Panel builders who feed several circuits from one fused supply now fit a fuse holder and a separate distribution block, with cables between them. They need one three-pole Class J fuse block with distribution terminals. It takes one feed cable per phase and shares the fused output among six wires. An electrician screws it to a vertical back plate, connects the wires, then pushes in and pulls out the fuses by hand, always with the power off. It is not a switch. Fuses and covers are sold separately. About 20,000 blocks are needed a year.

| Subject | Target or limit |
|---|---|
| Rating | 600 V, 200 A, 60 Hz; 200 kA prospective behind its fuses |
| Short circuit | fuses stay seated at 30 kA peak let-through |
| Fuse (UL 248-8, 110 to 200 A) | body 41.4 dia × 76; 146 over the blades; blades 28.6 × 4.76 × 35 |
| Fuse insertion | 300 N at most |
| Feed, per phase | 6 AWG to 250 kcmil (14.6 bare, 20.3 over insulation), tightened to 42 N·m |
| Outputs, six per phase | 14 to 4 AWG (5.9 bare, 8.2 over insulation), tightened to 4 N·m |
| Spacing between phases (UL 98) | 25.4 through air, 50.8 over surfaces |
| Live to earthed metal | 25.4 |
| Back plate | M8 or 5/16 in screws, four per phase, 35 across × 32 up; phases 67 apart |
| Size | 225 wide × 190 high × 110 deep |
| Mass | 1.5 kg |
| Temperature | −40 to 120 °C |
| Lock-off | each phase takes a 6.35 mm padlock shackle, to lock a cover |

Lengths are in mm.

**Design reasoning**

## What the fuse and the cables ask

Three loads set the sizes.

- **Short circuit.** At 30 kA peak in neighbouring phases 67 mm apart, the force on a fuse is 2×10⁻⁷ × 30,000² / 0.067 = 2,690 N/m. Over the full 146 mm that is 196 N per clip. Over the 113 mm between clip centres it is 152 N.
- **Wrench.** 42 N·m on the feed screw tries to turn the terminal on its base.
- **Heat.** The grip on the blade must survive years at up to 120 °C, so it cannot depend on plastic, soft copper or aluminium staying tight.

## Fitting the lugs round a 146 mm fuse

| Choice | Option | Result |
|---|---|---|
| Lug position | Beyond the blade ends | 146 + 2 × 24 (a 15.9 screw with 4 mm walls) = 194 mm; over 190 |
| | Under the blades | Blades lie from 60 to 89 mm off the panel; walls and lock eye end near 117; over 110 |
| | **Beside the blades** | 172 long, 97 deep |
| Body | One moulding for three phases | About 35,000 mm² projected; 1.4 MN clamping at 40 MPa |
| | **Three identical poles** | About 12,000 mm² each; 0.48 MN, and two walls between phases |
| Blade grip | Copper clip that is its own spring | Copper stays stressed at 120 °C and relaxes |
| | **Copper leaf backed by steel** | Steel keeps the force, copper helps with the current |
| Terminal | Brass | Six at about 29 cm³ weigh 1.48 kg, the whole allowance |
| | **Aluminium** | The same six weigh 0.47 kg |

The terminals stand 81 mm apart, so the 76 mm fuse body drops between them and limits lengthwise travel. The body clears the nearer wall by only about 4 mm. The walls are therefore cut down at mid-length, where fingers have 25.6 mm between neighbouring bodies.

## Gripping the blade with metal only

Each terminal has a fixed contact plate 6 mm thick and 32 mm long: 200 A / 192 mm² = 1.04 A/mm². Opposite it stands a 1 mm copper jaw, backed by a 1.3 mm steel spring. Two M5 screws at 4 N·m clamp both feet directly to the terminal, so no contact force passes through plastic.

A ledge on the terminal does two jobs. It stops the blade's depth, and its side supports the jaw's root. The spring is bent 3° further than it sits, so the empty clip rests against the ledge with a gap of 3.4 mm, whatever the scatter of the bend. A 4.76 mm blade opens it by 1.4 mm, and a dimple on the spring then presses jaw, blade and plate together. I estimate 230 N, with 160 to 325 N across the tolerances, still to be tested.

## Closing on both the largest and the smallest wire

The feed bore is 15.5 mm for a 14.6 mm conductor, and blind, so the wire has a stop. The screw's hole has a flat floor 0.85 mm above the bore's floor. A shut screw leaves about 4 mm² open under its tip, so it meets 6 AWG (13.3 mm²) well before the floor.

Six outputs abreast on an 8 mm pitch would need 48 mm; the lug has 25 mm. They go in two tiers of three. Outer screws reach the short upper bores, and sunken inner screws reach the long lower ones.

## Keeping 42 N·m from turning the terminal

A keel 26 mm long under each terminal sits in a pocket of the base. The torque becomes about 42 / 0.025 = 1.7 kN at each end of the keel. The pocket is 0.2 mm wider than the keel, because a pressed fit could split the plastic at the limits of extrusion and moulding.

Two M5 screws from behind hold the keel down. At 1.2 N·m each pulls 1.2 kN, which puts 14 MPa under its flange. They are live, so epoxy covers their heads by 3.25 mm and also locks them.

## Joining three poles and meeting the panel

Two tapered dovetails slide into the neighbouring pole, square to the panel, and stop with the backs level to within 0.4 mm. A snap arm then stops them sliding back. Its strain is 1.5 × 0.9 × 0.8 / 10.5² = 1.0%.

Each pole has four 9 mm openings, two of them slots that run 8 mm inward. The terminals sit on seats 28 mm above the panel. An M8 cap head would come within about 23 mm of a terminal, so the rating label must prescribe button heads for the mounting screws, ISO 7380-1 for M8 or the like in 5/16 in. Its print isn't in the model yet.

## Pieces and how they are made

| Piece | Per block | Material | Process and what it asks |
|---|---|---|---|
| Pole base | 3 | PBT-GF30 V0 | Injection moulded; 0.6° draft, cored back, one slide for the lock eye |
| Line and load terminals | 3 + 3 | 6061-T6, tinned | Sawn from one extrusion, drilled, tapped, milled; one section for both |
| Contact jaw | 6 | CuCr1Zr, tinned | Progressive die; one thickness, holes clear of bends |
| Clip spring | 6 | C45, blackened | Stamped soft, then hardened; dimple shallower than the strip |
| Line screw | 3 | 7075-T6, tinned | Turned, socket broached; chip room below the socket |
| Screw seal | 6 | Cast epoxy | Poured into a well with a rim |
| Labels | 3 + 1 | Polyester film | Die-cut; round corners; fuse label 10.5 mm wide, as 14.5 would overhang the mounting recesses by 1 to 2 mm |

Bought: 18 set screws 1/4-28 × 1/2, 12 M5×12 pan head screws with captive conical washers, and 12 M5×12 flanged button heads. At 840,000 screws a year, standard sizes matter.

## Order of assembly

1. In a fixture, hold jaw and spring flat on the ledge, drive the clip screws and test the grip on a 4.76 mm gauge, while a clip outside 196 to 250 N can still be changed.
2. Wax the line screws and run all set screws into the terminals.
3. Set both terminals in a base, align their plates on a dummy fuse, and drive the fixing screws from behind.
4. Pour the epoxy and let it set.
5. Slide three poles together until they snap.
6. Apply the labels; test contact resistance and insulation.

## Check against the brief

| Target | Verdict |
|---|---|
| 225 × 190 × 110 mm | Met: 203 × 172 × 97, with dovetails and eyes |
| 1.5 kg | Met: 0.58 kg for the three bases (352 cm³ at 1.65 g/cm³) and 0.83 kg for the rest make 1.41 kg |
| 600 V, 200 A, 200 kA | To be tested |
| Fuse seated at 30 kA | Missed: the lowest estimated grip, 160 N, is below 196 N. The grip test therefore rejects every clip outside 196 to 250 N, at some cost in scrap. Closer limits on the clip spring's thickness and bend still have to be worked out from measured clips, so that all fall within that range. The model that follows doesn't have these limits yet and can't be released without them; seating at 30 kA must then be tested |
| Insertion 300 N | To be tested: four rubbing faces × 230 N give 184 N at friction 0.2 and 276 N at 0.3; a clip at its upper limit could exceed 300 N, as 4 × 325 × 0.3 = 390 N. Hence the cap of 250 N on the grip: 4 × 250 × 0.3 = 300 N. That leaves nothing to spare, so the friction of real blades in the tinned clips must still be measured. These sums cover sliding only: wedging the jaws open on their flares comes first and can take more. That peak must be worked out, and the flares made gentler if it passes 300 N |
| Feed cable | Met for size; insulation clears the base's lip by 0.85 mm with the conductor centred, and by 0.4 mm once the screw has pressed it to the bore's floor |
| Output wires | Bores met: 6.5 mm for 5.9 mm bare, and shut screws stop 0.35 mm above the bores' floors, so they close on 14 AWG (1.6 mm); three 4 AWG wires side by side must splay, being 8.2 mm on an 8 mm pitch |
| 42 and 4 N·m | To be tested |
| 25.4 mm air between phases | Met: over 27 mm in a straight line with fuses in, ignoring the walls |
| 50.8 mm over surfaces | Not shown yet: the path round the wall ends is close to the limit before their 1.1 mm ribs are counted. It must be measured over them on the model, and the ribs raised if it is short |
| 25.4 mm to earthed metal | Panel met: 28 mm to bare metal; the keels and hidden screw heads lie nearer, behind plastic or epoxy. Mounting screws met once the label prescribes button heads: an M8 one is 14 wide and 4.4 high, and the nearest point of its dome lies 19.1 along and 19.8 below a terminal's edge, √(19.1² + 19.8²) = about 27.5 mm |
| Panel pattern | Met: 35 × 32, phases 67 apart |
| −40 to 120 °C | To be tested, the grip above all: a clip let through at 196 N has nothing to lose to heat and years, so the loss must be measured and added to that lower limit |
| 6.35 mm shackle | Met for size: slot 7.5 × 11 |

Some other weak spots stay open. The load lug is thin in places: 1.5 mm between output bores and 1 mm between the wells of the sunken screws. Its strength at 4 N·m must be worked out before release. The keel's play lets a terminal turn nearly half a degree before it bears, and the clip has to follow; what that takes from the grip belongs in the clip's limits. The jaws' outer corners stand about 1.7 mm above the sloping wall ends, so a cover must clear them. The buyer has still to say whether the intended covers do; if not, the jaws must be shortened.

design.py (build123d, millimetres) builds the pieces and their assembly, and ends with product, the parts list, where each made piece names the folder of its shop programs.

FILE: design.py
"""Three-pole Class J fuse block with distribution lugs, 600 V, 200 A.

Pieces lie with x across the pole, y along it (line end at +y) and z out of the panel.
"""
from math import atan, cos, degrees, radians, sin, tan

from build123d import *


INCH = 25.4

# Pole base
POLES, PITCH, LENGTH = 3, 67, 172
DRAFT, PLAY, BURY = 0.6, 0.2, 1  # BURY: how far a feature reaches into the wall that carries it
OUTER, INNER = 33.4, 29.8  # wall faces from the pole's middle, at the panel
WALL_H, END_H, BEVEL_H = 75, 70.5, 21
SHOULDER, CUT_TOP, CUT_FOOT = 67, 20, 12  # corners of the wall, from mid-length
WALL_R, EDGE_R, ROOT_R = 2, 0.5, 0.8
FLOOR_H, SEAT_H = 15, 28
RAMP_FOOT, RAMP_TOP, DECK_END = 35.5, 40, 78.5
EYE_Y, EYE_W, EYE_NECK, EYE_H, EYE_FOOT, EYE_SWEEP = 51, 13.5, 84, 97, 39.5, 22
EYE_SLOT_L, EYE_SLOT_W, EYE_SLOT_Z = 11, 7.5, 88.5  # takes a 1/4 in padlock shackle
EYE_RIB_W = 15  # broad rib that thickens the eye and runs down the inside of its wall
RIB_W, RIB_H, LEFT_RIB_Y, RIGHT_RIB_Y = 1.7, 1.1, 47, 42
LIP_X, LIP_W, LIP_H, LIP_T = 13.5, 17, 5, 2  # low enough for the insulation of 250 kcmil
STOP_PITCH, STOP_W, STOP_H = 13, 2, 4
MOUNT_X, MOUNT_Y, MOUNT_SLOT = 17.5, 16, 8  # 35 x 32 pattern for M8 or 5/16 in panel screws
MOUNT_D, RECESS_D, RECESS_Z, RECESS_DRAFT = 9, 19, 6, 3
EJECTOR_X, EJECTOR_D, EJECTOR_DEPTH = -22, 9.5, 0.15
DOVE_Y, DOVE_H, DOVE_DEPTH, DOVE_FOOT, DOVE_TOP = 54.5, 25, 2.6, 11, 7.5
DOVE_ANGLE, DOVE_CORE = 40, 4  # flanks and coring of the dovetails
NOTCH_W, RIDGE_DEPTH, RIDGE_H = 13.5, 1.5, 2.5
ARM_W, ARM_T, ARM_H, ARM_R, ARM_SLIT, CATCH_PLAY = 12, 0.9, 13.8, 0.7, 1.8, 0.3  # snap arm, rounded at its root
BARB, BARB_W, BARB_H, BARB_LAND, BARB_ANGLE = 0.8, 6.5, 3, 0.5, 27  # its barb and lead-in
SKIN, SEAT_T, BOSS_T, SLEEVE_T, GATE_D = 2.5, 3, 1.8, 2.8, 4  # cored back
WEB, WEB_X, WEB_Y = 1.2, 11.5, 32  # its webs
NEST_W, NEST_DEPTH = 12, 5  # closed hollow in each seat, clear of the clip screws' heads
SEAL_W, SEAL_H, SEAL_R, SEAL_RIM = 12.6, 6, 2, 1  # compound that fills the well over the live fixing screws, as UL 98 asks

# Terminals: one extruded section, z from the seat
BLADE_T = 4.76  # UL 248-8 Class J, 110 to 200 A: body 41.4 x 76, 146 over the blades, which are 28.6 wide
TERMINAL_Y, TERMINAL_L, TERMINAL_PLAY = 56.5, 32, 0.5
PLATE_T, PLATE_H, LEAD_W, LEAD_H = 6, 42, 1.5, 5.5  # the lead-in's length
LUG_X, LUG_H, LUG_R, SECTION_R = 28, 32, 1.5, 0.5
LEDGE_W, LEDGE_Z, LEDGE_FALL = 4.9, 11.5, 1  # stops the blade and the empty clip; it falls toward the plate to clear the blade's corner
KEEL_X, KEEL_W, KEEL_L, KEEL_H, KEEL_R = 19, 10, 26, 12, 1  # passes the wrench's torque to a pocket in the seat
KEEL_TAPER, KEEL_PLAY = 2, 0.2  # the pocket is this much wider than the keel, which as extruded must not wedge it apart
LINE_X, LINE_D, LINE_PITCH = 11.5, 5 / 8 * INCH, INCH / 18  # 5/8-18 UNF, its pitch
LINE_BORE, LINE_BORE_Z, LINE_BORE_DEPTH = 15.5, 16, 27.5  # UL 486 port for 6 AWG to 250 kcmil, blind as a wire stop
LINE_TAP_DRILL, LINE_THREAD_DEPTH, LINE_DRILL_DEPTH = 14.5, 20.7, 22.9  # flat-bottomed, so that the screw closes on 6 AWG
PORTS, PORT_X, PORT_PITCH = 3, 15.5, 8
LOAD_D, LOAD_PITCH = INCH / 4, INCH / 28  # 1/4-28 UNF, its pitch
OUTER_ROW_Y, INNER_ROW_Y, WELL_D, WELL_DEPTH = -10.3, 1.5, 7, 7.5  # depth of the inner row's wells
PORT_D, PORT_Z, TIER, SHORT_PORT, LONG_PORT = 6.5, 21, 9, 11.5, 24  # UL 486 ports for 14 to 4 AWG
LOAD_TAP_DRILL, LOAD_THREAD_DEPTH, LOAD_DRILL_DEPTH = 5.45, 12.5, 13.9  # flat-bottomed, so that the screw closes on 14 AWG
FIX_D, FIX_PITCH, FIX_L, FIX_SPACING, FIX_HOLE = 5, 0.8, 12, 16, 5.5  # M5: two clip screws, and two fixing screws in the keel
FIX_TAP_DRILL, FIX_THREAD_DEPTH, FIX_DRILL_DEPTH = 4.2, 10.3, 11.6
POINT, FLAT, MOUTH = 140, 180, 0.2  # drill points, and chamfer at a hole's mouth

# Clip: jaw and spring are screwed to the terminal, metal on metal, with their roots pressed flat on the ledge's side.
# The ledge bears the spring's preload until a blade lifts it off; the dimple then presses jaw, blade and plate together with about 230 N,
# against up to 196 N with which a let-through of 30 kA peak in the next pole pulls on each blade.
JAW_T, JAW_CORNER_R = 1, 0.5
LEAN, CREST_Z, FLARE, FLARE_L, FLARE_R = 4, 40, 26, 7.5, 20  # the jaw leans in to a gap of 3.4 and flares to a mouth of 6.3
SPRING_T, SPRING_W, SPRING_H, SPRING_CORNER_R = 1.3, 28, 43, 1.5
JAW_R, SPRING_R = 3, 3.5  # bends at the feet
DIMPLE_Z, DIMPLE_D, DIMPLE_H, DIMPLE_R = 29, 3, 1, 0.5
CLIP_X, FOOT_X, FOOT_GAP = 0.5, 8.5, 0.5  # clip screws, end of the feet, and their clearance from seat and lug
PRELOAD = 3  # degrees that the spring is bent further than it sits

# Screws
SINK = 0.3  # the line screws and the outer load screws lie this far below the lug's face, as shipped
LINE_HEX, LINE_MOUTH, LINE_CHAMFER = 9.6, 11.4, 0.9  # takes a 3/8 in key
LINE_HEX_DEPTH, LINE_PILOT, LINE_PILOT_DEPTH, LINE_POINT = 10.5, 9.7, 12, 118
LOAD_HEX, LOAD_CHAMFER = 3.2, 0.5  # takes a 1/8 in key
LINE_SCREW_L, LINE_TIP_D = 21, 8
LOAD_SCREW_L, LOAD_TIP_D, LOAD_HEX_DEPTH = INCH / 2, 3.2, 4  # ASME B18.3 flat point
HEAD_D, HEAD_H, CROSS_L, CROSS_W, CROSS_DEPTH = 9.5, 3.7, 4.8, 1, 2.4  # clip screw, ISO 7045 M5
WASHER_D, WASHER_T = 11, 1.2  # its captive conical washer, DIN 6908, pressed flat
FLANGE_D, FLANGE_T, BUTTON_D, BUTTON_H, BUTTON_HEX, BUTTON_HEX_DEPTH = 11.8, 1, 8.5, 2.75, 3, 2  # fixing screw, ISO 7380-2 M5

# Labels: length, width, corner radius
FUSE_LABEL, RATING_LABEL, FILM_T = (43.5, 10.5, 1.5), (44, 42, 3), 0.15  # the fuse label fits between the mounting recesses
RATING_Y, RATING_Z = 55.5, 48

SLOPE = tan(radians(DRAFT))
WALL_TIP = LENGTH / 2 - (END_H - BEVEL_H) * SLOPE
FOOT_Z = FOOT_GAP + SPRING_T
REBATE_Z = FOOT_Z + JAW_T
PLATE_FACE = -PLATE_T / 2
JAW_X = PLATE_FACE - LEDGE_W
SPRING_X = JAW_X - JAW_T
KNEE_Z = DIMPLE_Z - DIMPLE_D / 2 - DIMPLE_H / tan(radians(LEAN))  # where the jaw leaves the spring, so that it just meets the dimple
JAW_LEG = (CREST_Z - KNEE_Z) / cos(radians(LEAN))
SEAL_Z = -KEEL_H - SEAT_T
CLIP_AT, FIX_AT = [[(x, -FIX_SPACING / 2), (x, FIX_SPACING / 2)] for x in (CLIP_X, KEEL_X)]
PORT_XS = [PORT_X + (i - (PORTS - 1) / 2) * PORT_PITCH for i in range(PORTS)]
ROWS = [(OUTER_ROW_Y, 0), (INNER_ROW_Y, TIER)]  # y of a row of load screws, and how deep it lies
ENDS = (1, -1)
ABOVE, BELOW = (Align.CENTER, Align.CENTER, Align.MIN), (Align.CENTER, Align.CENTER, Align.MAX)


def mirrored(half):
    """A closed outline from its half at positive u."""
    return [*half, *[(-u, v) for u, v in reversed(half)]]


def wall_outline(side):
    """A wall seen from the side, cut down for the fingers at mid-length; the left one (side -1) carries the padlock eye."""
    half = [(DECK_END, 0), (LENGTH / 2, BEVEL_H), (WALL_TIP, END_H), (DECK_END, END_H), (SHOULDER, WALL_H), (CUT_TOP, WALL_H), (CUT_FOOT, FLOOR_H)]
    with BuildSketch() as outline:
        Polygon(*mirrored(half), align=None)
        fillet([v for v in outline.vertices() if v.Y > BEVEL_H and not SHOULDER <= abs(v.X) <= DECK_END], WALL_R)
        if side < 0:
            crown, low, high = EYE_H - EYE_W / 2, EYE_Y - EYE_W / 2, EYE_Y + EYE_W / 2
            lean = (crown - EYE_NECK) * SLOPE
            with BuildLine():
                RadiusArc((SHOULDER, WALL_H), (high + lean, EYE_NECK), EYE_SWEEP)
                Line((high + lean, EYE_NECK), (high, crown))
                ThreePointArc((high, crown), (EYE_Y, EYE_H), (low, crown))
                Polyline((low, crown), (low - lean, EYE_NECK), (EYE_FOOT, WALL_H), (SHOULDER, WALL_H))
            make_face()
    return Plane.YZ * outline.sketch


def make_wall(side):
    """A phase barrier with the ribs that guide a cover."""
    with BuildPart() as wall:
        with BuildSketch(Plane.XZ):
            Polygon(*[(side * x, z) for x, z in [(INNER, 0), (OUTER, 0), (OUTER - EYE_H * SLOPE, EYE_H), (INNER + EYE_H * SLOPE, EYE_H)]], align=None)
        extrude(amount=LENGTH / 2, both=True)
        extrude(wall_outline(side), OUTER, both=True, mode=Mode.INTERSECT)
        fillet([e for face in wall.faces().sort_by(SortBy.AREA)[-2:] for e in face.edges() if e.center().Z > BEVEL_H], EDGE_R)
        ribs = [(e * y, RIB_W, z, WALL_H) for e in ENDS
                for y, z in ((LEFT_RIB_Y if side < 0 else RIGHT_RIB_Y, FLOOR_H), (DECK_END, 0), (WALL_TIP - RIB_W / 4, BEVEL_H))]
        if side < 0:
            ribs[0] = (EYE_Y, EYE_RIB_W, FLOOR_H, EYE_H + BURY)  # the eye's rib takes the place of a narrow one
        for y, width, z, top in ribs:
            front, back = INNER + z * SLOPE - RIB_H, OUTER - BURY - z * SLOPE
            with BuildSketch(Plane.XY.offset(z)):
                with Locations((side * (front + back) / 2, y)):
                    Rectangle(back - front, width + 2 * (top - z) * SLOPE)
            extrude(amount=top - z, taper=DRAFT)
        extrude(wall_outline(side), OUTER, both=True, mode=Mode.INTERSECT)
    return wall.part


def make_eye_pin():
    """The slot of the padlock eye, formed by a side core."""
    with BuildPart() as pin:
        with BuildSketch(Plane.YZ.offset(-OUTER)):
            with Locations((EYE_Y, EYE_SLOT_Z)):
                SlotOverall(EYE_SLOT_L, EYE_SLOT_W, rotation=90)
        extrude(amount=OUTER - INNER + RIB_H)
    return pin.part


def make_dovetail(play):
    """A tapered dovetail on the joint plane x = 0, smaller by play all round."""
    flank = tan(radians(DOVE_ANGLE))
    with BuildPart() as dovetail:
        for z, neck in ((0, DOVE_FOOT), (DOVE_H - 2 * play, DOVE_TOP)):
            depth, half = DOVE_DEPTH - z * SLOPE - play, neck / 2 - play
            with BuildSketch(Plane.XY.offset(z)):
                Polygon((-BURY, BURY * flank - half), (depth, -half - depth * flank), (depth, half + depth * flank), (-BURY, half - BURY * flank), align=None)
        loft(ruled=True)
    return dovetail.part


def make_mount_holes(boss=0, sleeve=0):
    """Two round and two slotted openings with their recesses; with walls given, the bosses round them."""
    steps = ((RECESS_D + 2 * boss, FLOOR_H - RECESS_Z + sleeve, RECESS_DRAFT), (MOUNT_D + 2 * sleeve, FLOOR_H, DRAFT))
    with BuildPart() as holes:
        for e in ENDS:
            for x, slot in ((-MOUNT_X, 0), (MOUNT_X - MOUNT_SLOT / 2, MOUNT_SLOT)):
                for d, depth, angle in steps:
                    mouth = d + 2 * depth * tan(radians(angle))
                    with BuildSketch(Plane.XY.offset(FLOOR_H).reverse()):
                        with Locations((e * x, -e * MOUNT_Y)):
                            SlotOverall(mouth + slot, mouth) if slot else Circle(mouth / 2)
                    extrude(amount=depth, taper=angle)
    return holes.part


def make_keel_pockets():
    """The tapered pocket in each seat for a terminal's keel."""
    with BuildPart() as pockets:
        with BuildSketch(Plane.XY.offset(SEAT_H).reverse()):
            with Locations(*[(KEEL_X, e * TERMINAL_Y) for e in ENDS]):
                RectangleRounded(KEEL_W + KEEL_PLAY, KEEL_L + 2 * (KEEL_R + TERMINAL_PLAY), KEEL_R + TERMINAL_PLAY)
        extrude(amount=KEEL_H, taper=KEEL_TAPER)
        fillet(pockets.edges().group_by(Axis.Z)[0], ROOT_R)
    return pockets.part


def make_nests(wall=0):
    """The hollow in each seat under the clip screws; with a wall given, the boss round it."""
    with BuildPart() as nests:
        with BuildSketch(Plane.XY.offset(SEAT_H).reverse()):
            with Locations(*[(CLIP_X, e * TERMINAL_Y) for e in ENDS]):
                SlotCenterToCenter(FIX_SPACING, NEST_W + 2 * wall, rotation=90)
        extrude(amount=NEST_DEPTH + wall, taper=DRAFT)
    return nests.part


def make_seal_well(depth):
    """The well behind a keel's pocket, in which the fixing screws' heads lie; z from the seat."""
    with BuildPart() as well:
        with BuildSketch(Plane.XY.offset(SEAL_Z).reverse()):
            with Locations((KEEL_X, 0)):
                RectangleRounded(SEAL_W, FIX_SPACING + SEAL_W, SEAL_R)
        extrude(amount=depth, taper=-DRAFT)
    return well.part


def make_arm_relief():
    """The room behind and beside the snap arm."""
    with BuildPart() as relief:
        with BuildSketch():
            with Locations((OUTER, 0)):
                Rectangle(2 * (SKIN + BURY), ARM_W + 2 * ARM_SLIT)
            with Locations((OUTER - ARM_T, 0)):
                Rectangle(2 * (SKIN + BURY), ARM_W, align=(Align.MIN, Align.CENTER), mode=Mode.SUBTRACT)
        extrude(amount=ARM_H, taper=DRAFT)
        fillet(relief.edges().group_by(Axis.Z)[-1], ARM_R)
        with Locations((OUTER, 0)):
            Box(2 * SKIN, ARM_W + ARM_SLIT, RIDGE_H + CATCH_PLAY, align=ABOVE)
    return relief.part


def make_coring():
    """All that opens toward the panel: pockets between webs, the wells, the female dovetails and the room round the snap arm."""
    inside, pad, far = OUTER - SKIN, PITCH / 2 - DOVE_DEPTH - SKIN, DECK_END - SKIN
    ramp = (RAMP_TOP - RAMP_FOOT) / (SEAT_H - FLOOR_H)
    with BuildPart() as coring:
        with BuildSketch() as pockets:
            Rectangle(2 * inside, 2 * far)
            with Locations(*[(-inside, y) for y in (-DOVE_Y, 0, DOVE_Y)]):
                Rectangle(2 * (inside - pad), NOTCH_W + 2 * SKIN, mode=Mode.SUBTRACT)
            with Locations(*[(0, e * WEB_Y) for e in ENDS]):
                Rectangle(2 * inside, WEB, mode=Mode.SUBTRACT)
            with Locations(*[(x, e * (WEB_Y + far) / 2) for x in (-WEB_X, WEB_X) for e in ENDS]):
                Rectangle(WEB, far - WEB_Y, mode=Mode.SUBTRACT)
            fillet(pockets.vertices(), ROOT_R)
        extrude(amount=SEAT_H, taper=DRAFT)
        with BuildSketch(Plane.YZ) as underside:
            Polygon(*mirrored([(DECK_END, 0), (DECK_END, SEAT_H - SEAT_T), (RAMP_TOP + SKIN - SEAT_T * ramp, SEAT_H - SEAT_T),
                               (RAMP_FOOT + SKIN - SKIN * ramp, FLOOR_H - SKIN)]), align=None)
            fillet([v for v in underside.vertices() if abs(v.X) < far], WALL_R)
        extrude(amount=PITCH, both=True, mode=Mode.INTERSECT)
        add(make_mount_holes(BOSS_T, SLEEVE_T), mode=Mode.SUBTRACT)
        add(make_nests(BOSS_T), mode=Mode.SUBTRACT)
        with BuildSketch(Plane.XY.offset(SEAT_H).reverse()):
            with Locations(*[(KEEL_X, e * TERMINAL_Y) for e in ENDS]):
                RectangleRounded(KEEL_W + 2 * SEAT_T, KEEL_L + 2 * (KEEL_R + SEAT_T), SEAT_T)
        extrude(amount=SEAL_H + SEAL_RIM - SEAL_Z, taper=DRAFT, mode=Mode.SUBTRACT)
        with Locations(*[(0, e * TERMINAL_Y, SEAT_H) for e in ENDS]):
            add(make_seal_well(SEAL_H + SEAL_RIM))
        Cone(GATE_D / 2, GATE_D / 2 + FLOOR_H * SLOPE, FLOOR_H, align=ABOVE, mode=Mode.SUBTRACT)
        with Locations(*[(-PITCH / 2, e * DOVE_Y) for e in ENDS]):
            add(make_dovetail(0))
        with BuildSketch():
            with Locations(*[(inside, e * DOVE_Y) for e in ENDS]):
                Rectangle(DOVE_CORE, DOVE_CORE)
        extrude(amount=DOVE_H - SKIN, taper=DRAFT)
        add(make_arm_relief())
    return coring.part


def make_pole_base():
    seat_end = DECK_END - SEAT_H * SLOPE
    stop_y = TERMINAL_Y + TERMINAL_L / 2 + TERMINAL_PLAY
    with BuildPart() as base:
        # Floor with a raised seat at each end, between two walls
        with BuildSketch(Plane.YZ) as deck:
            Polygon(*mirrored([(DECK_END, 0), (seat_end, SEAT_H), (RAMP_TOP, SEAT_H), (RAMP_FOOT, FLOOR_H)]), align=None)
            fillet([v for v in deck.vertices() if abs(v.X) < TERMINAL_Y], ROOT_R)
        extrude(amount=(INNER + OUTER) / 2, both=True)
        for side in ENDS:
            add(make_wall(side))
        add(make_eye_pin(), mode=Mode.SUBTRACT)

        # Lip, end stops, nest and keel pocket for each terminal
        for e in ENDS:
            with BuildSketch(Plane.XY.offset(SEAT_H)):
                with Locations((LIP_X, e * (seat_end - LIP_T / 2))):
                    Rectangle(LIP_W, LIP_T)
            extrude(amount=LIP_H, taper=DRAFT)
            fillet(base.edges(Select.LAST).group_by(Axis.Z)[-1], EDGE_R)
            with BuildSketch(Plane.XY.offset(SEAT_H)):
                with Locations((LIP_X, e * (stop_y + seat_end - LIP_T / 2) / 2)):
                    with GridLocations(STOP_PITCH, 0, 2, 1):
                        Rectangle(STOP_W, seat_end - LIP_T / 2 - stop_y)
            extrude(amount=STOP_H, taper=DRAFT)
        add(make_nests(), mode=Mode.SUBTRACT)
        add(make_keel_pockets(), mode=Mode.SUBTRACT)
        fillet(base.edges(Select.LAST).group_by(Axis.Z)[-1], ROOT_R)

        # Right side: male dovetails and the snap arm's barb
        with Locations(*[(PITCH / 2, e * DOVE_Y) for e in ENDS]):
            add(make_dovetail(PLAY))
        reach, catch, lead = PITCH / 2 + RIDGE_DEPTH + BARB, RIDGE_H + CATCH_PLAY, (BARB_H - BARB_LAND) * tan(radians(BARB_ANGLE))
        with BuildSketch(Plane.XZ):
            Polygon((OUTER - BURY, catch), (reach, catch), (reach, catch + BARB_LAND), (reach - lead, catch + BARB_H), (OUTER - BURY, catch + BARB_H), align=None)
        extrude(amount=BARB_W / 2, both=True)

        # Left side: the notch, with the ridge that the neighbour's barb snaps behind
        for z, depth in ((0, RIDGE_DEPTH), (RIDGE_H, DOVE_DEPTH + PLAY)):
            with BuildSketch(Plane.XY.offset(FLOOR_H).reverse()):
                with Locations((-PITCH / 2, 0)):
                    Rectangle(2 * (depth + (FLOOR_H - z) * SLOPE), NOTCH_W)
            extrude(amount=FLOOR_H - z, taper=DRAFT, mode=Mode.SUBTRACT)

        # Cored back, mounting openings, holes for the fixing screws and an ejector's mark
        add(make_coring(), mode=Mode.SUBTRACT)
        add(make_mount_holes(), mode=Mode.SUBTRACT)
        fillet(base.edges(Select.LAST).group_by(Axis.Z)[-1], EDGE_R)
        with Locations(*[(x, e * TERMINAL_Y + y, SEAT_H - KEEL_H) for e in ENDS for x, y in FIX_AT]):
            Hole(FIX_HOLE / 2, SEAT_T)
        with Locations((EJECTOR_X, 0, FLOOR_H)):
            Hole(EJECTOR_D / 2, EJECTOR_DEPTH)
    return base.part


def terminal_section():
    """The extrusion of both terminals, from corners (x, z, radius)."""
    near, far, taper, r = KEEL_X - KEEL_W / 2, KEEL_X + KEEL_W / 2, KEEL_H * tan(radians(KEEL_TAPER)), SECTION_R
    rebate = [(JAW_X, REBATE_Z, JAW_R + r), (FOOT_X + FOOT_GAP, REBATE_Z, r), (FOOT_X + FOOT_GAP, 0, r)]
    keel = [(near, 0, r), (near + taper, -KEEL_H, KEEL_R), (far - taper, -KEEL_H, KEEL_R), (far, 0, r)]
    lug = [(LUG_X, 0, r), (LUG_X, LUG_H, LUG_R), (PLATE_T / 2, LUG_H, r)]
    plate = [(PLATE_T / 2, PLATE_H, r), (PLATE_FACE + LEAD_W, PLATE_H, r), (PLATE_FACE, PLATE_H - LEAD_H, LUG_R)]
    corners = [*rebate, *keel, *lug, *plate, (PLATE_FACE, LEDGE_Z - LEDGE_FALL, r), (JAW_X, LEDGE_Z, r)]
    with BuildSketch() as section:
        with BuildLine():
            FilletPolyline(*[c[:2] for c in corners], radius=[c[2] for c in corners], close=True)
        make_face()
    return section.sketch


def make_hole(*steps, mouth=0, point=POINT):
    """A drilled hole from z = 0 downward: steps of (diameter, depth), a drill's point, and a 90 degree mouth of that diameter."""
    cone = 1 / tan(radians(point / 2))
    first = steps[0][0]
    outline = [(0, 0), (mouth / 2, 0), (first / 2, (first - mouth) / 2)] if mouth else [(0, 0), (first / 2, 0)]
    for (d, depth), (inner, _) in zip(steps, [*steps[1:], (0, 0)]):
        outline += [(d / 2, -depth), (inner / 2, -depth - (d - inner) / 2 * cone)]
    with BuildPart() as hole:
        with BuildSketch(Plane.XZ):
            Polygon(*outline, align=None)
        revolve(axis=Axis.Z)
    return hole.part


def make_terminal_blank():
    with BuildPart() as blank:
        with BuildSketch(Plane.XZ):
            add(terminal_section())
        extrude(amount=TERMINAL_L / 2, both=True)
        with Locations(*[(KEEL_X, e * TERMINAL_L / 2) for e in ENDS]):
            Box(2 * KEEL_W, TERMINAL_L - KEEL_L, 2 * KEEL_H, align=BELOW, mode=Mode.SUBTRACT)
        with Locations(*[Location((x, y, z), (180, 0, 0)) for at, z in ((CLIP_AT, REBATE_Z), (FIX_AT, -KEEL_H)) for x, y in at]):
            add(make_hole((FIX_D, FIX_THREAD_DEPTH), (FIX_TAP_DRILL, FIX_DRILL_DEPTH), mouth=FIX_D + 2 * MOUTH), mode=Mode.SUBTRACT)
    return blank.part


def make_line_terminal():
    with BuildPart() as terminal:
        add(make_terminal_blank())
        with Locations(Location((LINE_X, TERMINAL_L / 2, LINE_BORE_Z), (-90, 0, 0))):
            add(make_hole((LINE_BORE, LINE_BORE_DEPTH), mouth=LINE_BORE + 2 * MOUTH), mode=Mode.SUBTRACT)
        with Locations((LINE_X, 0, LUG_H)):
            add(make_hole((LINE_D, LINE_THREAD_DEPTH), (LINE_TAP_DRILL, LINE_DRILL_DEPTH), point=FLAT), mode=Mode.SUBTRACT)
    return terminal.part


def make_load_terminal():
    with BuildPart() as terminal:
        add(make_terminal_blank())
        for z, depth in ((PORT_Z, SHORT_PORT), (PORT_Z - TIER, LONG_PORT)):
            with Locations(*[Location((x, -TERMINAL_L / 2, z), (90, 0, 0)) for x in PORT_XS]):
                add(make_hole((PORT_D, depth), mouth=PORT_D + 2 * MOUTH), mode=Mode.SUBTRACT)
        for y, sunk in ROWS:
            steps = [(LOAD_D, LOAD_THREAD_DEPTH + sunk), (LOAD_TAP_DRILL, LOAD_DRILL_DEPTH + sunk)]
            with Locations(*[(x, y, LUG_H) for x in PORT_XS]):
                add(make_hole(*steps, mouth=LOAD_D + 2 * MOUTH, point=FLAT), mode=Mode.SUBTRACT)
        with Locations(*[(x, INNER_ROW_Y, LUG_H) for x in PORT_XS]):
            add(make_hole((WELL_D, WELL_DEPTH)), mode=Mode.SUBTRACT)
    return terminal.part


def blank_corners(strip):
    """The four corners of a bent strip: the short edges of its two end faces."""
    return [edge for axis in (Axis.X, Axis.Z) for edge in strip.faces().sort_by(axis)[-1].edges().sort_by(SortBy.LENGTH)[:2]]


def make_contact_jaw():
    with BuildPart() as jaw:
        with BuildSketch(Plane.XZ):
            with BuildLine():
                knee = Vector(JAW_X, KNEE_Z)
                crest = knee + Vector(0, JAW_LEG).rotate(Axis.Z, -LEAN)
                tip = crest + Vector(0, FLARE_L).rotate(Axis.Z, FLARE)
                FilletPolyline((FOOT_X, REBATE_Z), (JAW_X, REBATE_Z), knee, crest, tip, radius=[JAW_R, JAW_R, FLARE_R + JAW_T])
                offset(amount=JAW_T, side=Side.LEFT)
            make_face()
        extrude(amount=TERMINAL_L / 2, both=True)
        fillet(blank_corners(jaw), JAW_CORNER_R)
        with Locations(*CLIP_AT):
            Hole(FIX_HOLE / 2, REBATE_Z)
    return jaw.part


def make_clip_spring():
    with BuildPart() as spring:
        with BuildSketch(Plane.XZ):
            with BuildLine():
                FilletPolyline((FOOT_X, FOOT_Z), (SPRING_X, FOOT_Z), (SPRING_X, SPRING_H), radius=SPRING_R)
                offset(amount=SPRING_T, side=Side.LEFT)
            make_face()
        extrude(amount=SPRING_W / 2, both=True)
        fillet(blank_corners(spring), SPRING_CORNER_R)
        for x, mode in ((SPRING_X, Mode.ADD), (SPRING_X - SPRING_T, Mode.SUBTRACT)):
            with Locations(Location((x, 0, DIMPLE_Z), (0, 90, 0))):
                Cone(DIMPLE_D / 2 + DIMPLE_H, DIMPLE_D / 2, DIMPLE_H, align=ABOVE, mode=mode)
            fillet(spring.edges(Select.LAST).filter_by(GeomType.CIRCLE), DIMPLE_R)
        with Locations(*CLIP_AT):
            Hole(FIX_HOLE / 2, REBATE_Z)
    return spring.part


def make_set_screw(d, length, tip_d, top_chamfer, key, key_depth):
    """A socket set screw, from its top face at z = 0 downward."""
    with BuildPart() as screw:
        Cylinder(d / 2, length, align=BELOW)
        chamfer(screw.edges().sort_by(Axis.Z)[0], (d - tip_d) / 2)
        chamfer(screw.edges().sort_by(Axis.Z)[-1], top_chamfer)
        with BuildSketch():
            RegularPolygon(key / 2, 6, major_radius=False)
        extrude(amount=-key_depth, mode=Mode.SUBTRACT)
    return screw.part


def make_line_screw():
    with BuildPart() as screw:
        add(make_set_screw(LINE_D, LINE_SCREW_L, LINE_TIP_D, LINE_CHAMFER, LINE_HEX, LINE_HEX_DEPTH))
        add(make_hole((LINE_PILOT, LINE_PILOT_DEPTH), mouth=LINE_MOUTH, point=LINE_POINT), mode=Mode.SUBTRACT)
    return screw.part


def make_load_screw():
    return make_set_screw(LOAD_D, LOAD_SCREW_L, LOAD_TIP_D, LOAD_CHAMFER, LOAD_HEX, LOAD_HEX_DEPTH)


def make_clip_screw():
    """With its captive washer, which bears on z = 0."""
    with BuildPart() as screw:
        Cylinder(WASHER_D / 2, WASHER_T, align=ABOVE)
        with Locations((0, 0, WASHER_T)):
            Cylinder(HEAD_D / 2, HEAD_H, align=ABOVE)
            Cylinder(FIX_D / 2, FIX_L, align=BELOW)
        fillet(screw.edges().sort_by(Axis.Z)[-1], HEAD_H / 2)
        chamfer(screw.edges().sort_by(Axis.Z)[0], 0.75 * FIX_PITCH)
        with BuildSketch(Plane.XY.offset(WASHER_T + HEAD_H)):
            Rectangle(CROSS_L, CROSS_W)
            Rectangle(CROSS_W, CROSS_L)
        extrude(amount=-CROSS_DEPTH, mode=Mode.SUBTRACT)
    return screw.part


def make_fixing_screw():
    with BuildPart() as screw:
        Cylinder(FLANGE_D / 2, FLANGE_T, align=ABOVE)
        Cylinder(BUTTON_D / 2, BUTTON_H, align=ABOVE)
        Cylinder(FIX_D / 2, FIX_L, align=BELOW)
        fillet(screw.edges().sort_by(Axis.Z)[-1], BUTTON_H / 2)
        chamfer(screw.edges().sort_by(Axis.Z)[0], 0.75 * FIX_PITCH)
        with BuildSketch(Plane.XY.offset(BUTTON_H)):
            RegularPolygon(BUTTON_HEX / 2, 6, major_radius=False)
        extrude(amount=-BUTTON_HEX_DEPTH, mode=Mode.SUBTRACT)
    return screw.part


def make_screw_seal():
    with BuildPart() as seal:
        add(make_seal_well(SEAL_H))
        with Locations(*[Location((x, y, SEAL_Z), (180, 0, 0)) for x, y in FIX_AT]):
            add(make_fixing_screw(), mode=Mode.SUBTRACT)
    return seal.part


def make_label(size):
    with BuildPart() as label:
        with BuildSketch():
            RectangleRounded(*size)
        extrude(amount=FILM_T)
    return label.part


def make_fuse_label():
    return make_label(FUSE_LABEL)


def make_rating_label():
    return make_label(RATING_LABEL)


if __name__ == "__main__":
    # The block hangs on a panel at y = 0, line end up
    poles = [Pos((i - (POLES - 1) / 2) * PITCH, 0, LENGTH / 2) * Rot(90, 0, 0) for i in range(POLES)]
    line_seats = [pole * Pos(0, TERMINAL_Y, SEAT_H) for pole in poles]
    load_seats = [pole * Pos(0, -TERMINAL_Y, SEAT_H) for pole in poles]
    seats = line_seats + load_seats
    line_screws = [seat * Pos(LINE_X, 0, LUG_H - SINK) for seat in line_seats]
    load_screws = [seat * Pos(x, y, LUG_H - SINK - sunk) for seat in load_seats for y, sunk in ROWS for x in PORT_XS]
    clip_screws = [seat * Pos(x, y, FOOT_GAP) * Rot(180, 0, 0) for seat in seats for x, y in CLIP_AT]
    fixing_screws = [seat * Pos(x, y, SEAL_Z) * Rot(180, 0, 0) for seat in seats for x, y in FIX_AT]
    outer_wall = poles[0] * Pos(RATING_Z * SLOPE - OUTER, RATING_Y, RATING_Z) * Rot(0, DRAFT - 90, 0)

    base, line_terminal, load_terminal = make_pole_base(), make_line_terminal(), make_load_terminal()
    jaw, spring, line_screw, load_screw = make_contact_jaw(), make_clip_spring(), make_line_screw(), make_load_screw()
    clip_screw, fixing_screw, seal, fuse_label = make_clip_screw(), make_fixing_screw(), make_screw_seal(), make_fuse_label()
    assembly = Compound(children=[
        *[place * base for place in poles],  # Pole base
        *[place * line_terminal for place in line_seats],  # Line terminal
        *[place * load_terminal for place in load_seats],  # Load terminal
        *[place * jaw for place in seats],  # Contact jaw
        *[place * spring for place in seats],  # Clip spring
        *[place * line_screw for place in line_screws],  # Line screw
        *[place * load_screw for place in load_screws],  # Load screw
        *[place * clip_screw for place in clip_screws],  # Clip screw
        *[place * fixing_screw for place in fixing_screws],  # Fixing screw
        *[place * seal for place in seats],  # Screw seal
        *[place * Pos(0, 0, FLOOR_H) * fuse_label for place in poles],  # Fuse label
        outer_wall * make_rating_label(),  # Rating label-1
    ])

    def named(copy):
        """The name of a copy's body, joint or group."""
        return copy.lower().replace("-", " ")

    # Each set screw runs from the floor of its hole until it has left its thread; in use a wire stops it sooner
    OUT, BACK, LEFT = [0, -1, 0], [0, 1, 0], [-1, 0, 0]
    line_shut, load_shut = SINK + LINE_SCREW_L - LINE_DRILL_DEPTH, SINK + LOAD_SCREW_L - LOAD_DRILL_DEPTH
    line_clear = LINE_BORE_Z + LINE_BORE / 2 - (LUG_H - SINK - LINE_SCREW_L)
    load_clear = PORT_Z + PORT_D / 2 - (LUG_H - SINK - LOAD_SCREW_L)
    screws = {}  # copy: place, terminal, pitch, and travel when shut, clear of the bore and out
    for n, place in enumerate(line_screws):
        screws[f"Line screw-{n + 1}"] = place, f"Line terminal-{n + 1}", LINE_PITCH, line_shut, line_clear, LINE_SCREW_L + SINK
    for n, place in enumerate(load_screws):
        screws[f"Load screw-{n + 1}"] = place, f"Load terminal-{n // (2 * PORTS) + 1}", LOAD_PITCH, load_shut, load_clear, LOAD_SCREW_L + SINK

    clips = range(1, len(seats) + 1)
    root = REBATE_Z + JAW_R
    opening = degrees(atan((BLADE_T - LEDGE_W + JAW_LEG * sin(radians(LEAN))) / (CREST_Z - root)))

    def leaf(name, copy, seat, x, most):
        return {"name": name, "of": copy, "box": [[2 * x, -TERMINAL_L, root], [PLATE_FACE, TERMINAL_L, 2 * PLATE_H]],
                "at": list((seat * Pos(x, 0, root)).position), "axis": [0, 0, -1], "range": [0, round(most, 1)]}

    def terminal_steps(terminal, clip):
        """The terminal gets its clip in a fixture, which holds the roots on the ledge while the screws are driven; in the base, a dummy fuse holds it in line."""
        pair = [2 * clip - 1, 2 * clip]
        return [{"group": named(terminal), "steps": [
                    {"put": [terminal]},
                    {"put": [f"Contact jaw-{clip}"], "from": LEFT, "travel": 25},
                    {"put": [f"Clip spring-{clip}"], "from": LEFT, "travel": 25},
                    {"put": [f"Clip screw-{n}" for n in pair], "from": BACK, "travel": 25},
                    {"put": [c for c in screws if screws[c][1] == terminal], "from": OUT, "travel": 35}]},
                {"put": ["@" + named(terminal)], "from": OUT, "travel": 85},
                {"put": [f"Fixing screw-{n}" for n in pair], "from": BACK, "travel": 30},
                {"put": [f"Screw seal-{clip}"], "in_place": "poured"}]

    order = []
    for n in range(1, POLES + 1):
        steps = [{"put": [f"Pole base-{n}"]}, *terminal_steps(f"Line terminal-{n}", n), *terminal_steps(f"Load terminal-{n}", n + POLES)]
        order += [{"group": f"pole {n}", "steps": steps}, {"put": [f"@pole {n}"], "from": OUT, "travel": 110}]
    order += [{"put": [f"Fuse label-{n + 1}" for n in range(POLES)], "from": OUT, "travel": 90}, {"put": ["Rating label-1"], "from": LEFT, "travel": 20}]
    bases = [f"Pole base-{n + 1}" for n in range(POLES)]

    product = {
        "name": "Three-pole Class J fuse block with distribution lugs, 600 V, 200 A",
        "yearly": 20000,
        "pieces": {
            "Pole base": {"folder": "pole_base", "material": "PBT-GF30 V0", "finish": "#c4c5c4 plastic"},
            "Line terminal": {"folder": "line_terminal", "material": "aluminium 6061-T6", "finish": "tin",
                              "threads": [{"male": False, "d": LINE_D, "pitch": LINE_PITCH, "from": [LINE_X, 0, LUG_H], "to": [LINE_X, 0, LUG_H - LINE_THREAD_DEPTH]}]},
            "Load terminal": {"folder": "load_terminal", "material": "aluminium 6061-T6", "finish": "tin"},
            "Contact jaw": {"folder": "contact_jaw", "material": "copper CuCr1Zr", "finish": "tin"},
            "Clip spring": {"folder": "clip_spring", "material": "steel C45", "finish": "blackened steel"},
            "Line screw": {"folder": "line_screw", "material": "aluminium 7075-T6", "finish": "tin",
                           "threads": [{"male": True, "d": LINE_D, "pitch": LINE_PITCH, "from": [0, 0, 0], "to": [0, 0, (LINE_D - LINE_TIP_D) / 2 - LINE_SCREW_L]}]},
            "Load screw": {"bought": "socket set screw 1/4-28 x 1/2, flat point", "material": "alloy steel", "finish": "zinc steel", "grams": 2.2,
                           "threads": [{"male": True, "d": LOAD_D, "pitch": LOAD_PITCH, "from": [0, 0, 0], "to": [0, 0, (LOAD_D - LOAD_TIP_D) / 2 - LOAD_SCREW_L]}]},
            # Clip screws are tightened to 4 N m; fixing screws to 1.2 N m, which puts 14 MPa on the plastic
            "Clip screw": {"bought": f"pan head screw M{FIX_D}x{FIX_L} with captive conical washer, DIN 6900-5", "material": "steel 8.8", "finish": "zinc steel", "grams": 3.8,
                           "threads": [{"male": True, "d": FIX_D, "pitch": FIX_PITCH, "from": [0, 0, 0], "to": [0, 0, WASHER_T - FIX_L]}]},
            "Fixing screw": {"bought": f"flanged button head screw M{FIX_D}x{FIX_L}, ISO 7380-2", "material": "steel 10.9", "finish": "zinc steel", "grams": 2.8,
                             "threads": [{"male": True, "d": FIX_D, "pitch": FIX_PITCH, "from": [0, 0, 0], "to": [0, 0, -FIX_L]}]},
            "Screw seal": {"folder": "screw_seal", "material": "cast epoxy", "finish": "black plastic"},
            "Fuse label": {"folder": "fuse_label", "material": "polyester film", "finish": "#dcb912 plastic"},
            "Rating label": {"folder": "rating_label", "material": "polyester film", "finish": "#dcb912 plastic"},
        },
        "bodies": {"block": bases, **{named(copy): [copy] for copy in screws}},
        # Dovetails carry the poles and the snap only keeps them from sliding apart; the labels are self-adhesive
        "joins": [*[[a, b, "snap"] for a, b in zip(bases[1:], bases)],
                  *[[f"Screw seal-{n + 1}", copy, "glue"] for n, copy in enumerate(2 * bases)],
                  *[[f"Fuse label-{n + 1}", copy, "glue"] for n, copy in enumerate(bases)], ["Rating label-1", bases[0], "glue"]],
        "joints": [{"name": named(copy), "type": "screw", "on": "block", "moves": named(copy), "at": list(place.position), "axis": OUT, "pitch": pitch,
                    "range": [int(360 * shut / pitch), int(360 * out / pitch)], "comes_out": True}
                   for copy, (place, _, pitch, shut, _, out) in screws.items()],
        "stops": [{"joint": named(copy), "at": int(360 * shut / pitch), "between": [copy, terminal]} for copy, (_, terminal, pitch, shut, _, _) in screws.items()],
        "limbs": [*[leaf(f"jaw {n}", f"Contact jaw-{n}", seats[n - 1], JAW_X, opening) for n in clips],
                  *[leaf(f"spring {n}", f"Clip spring-{n}", seats[n - 1], SPRING_X, 1.1 * opening) for n in clips]],
        "followers": [{"joint": f"spring {n}", "between": [f"spring {n}", f"jaw {n}"], "toward": -1} for n in clips],
        "order": order,
        "show": [{"move": {named(c): int(360 * clear / pitch) for c, (_, _, pitch, _, clear, _) in screws.items()}, "seconds": 2},
                 {"move": {named(c): int(360 * shut / pitch) for c, (_, _, pitch, shut, _, _) in screws.items()}, "seconds": 2.5},
                 {"move": {f"jaw {n}": round(opening, 1) for n in clips}, "seconds": 0.8},
                 {"move": {f"jaw {n}": 0 for n in clips}, "seconds": 0.7}],
        "stands": False,
        "mounted": bases,
        "spec": {"volts": 600, "amps": 200, "hz": 60, "ka": 200, "watts_lost": 12, "cooling": "AN", "ip": 0, "grams": 1410, "size": [203, EYE_H, LENGTH],
                 "mates": [[bases[1], f"holes {2 * MOUNT_X:g} x {2 * MOUNT_Y}"], ["Contact jaw-2", "Class J 200 A clip"], ["Contact jaw-5", "Class J 200 A clip"],
                           ["Line terminal-2", "UL 486 port, 6 AWG to 250 kcmil"], ["Load terminal-2", "UL 486 ports, 14 to 4 AWG"]],
                 # The whole block is unscrewed and lifted off; a fuse is pulled the same way by hand, with the power off
                 "swap": {"pull": OUT, "grip": bases[1], "live": False, "tools": True},
                 "loads": [{"joint": "line screw 2", "newton_metres": 42}, {"joint": "load screw 8", "newton_metres": 4},
                           {"on": "Line terminal-2", "newtons": 200, "way": BACK},  # pushing a fuse in
                           {"on": "Load terminal-2", "newtons": 200, "way": LEFT}]},  # a short circuit between poles
    }
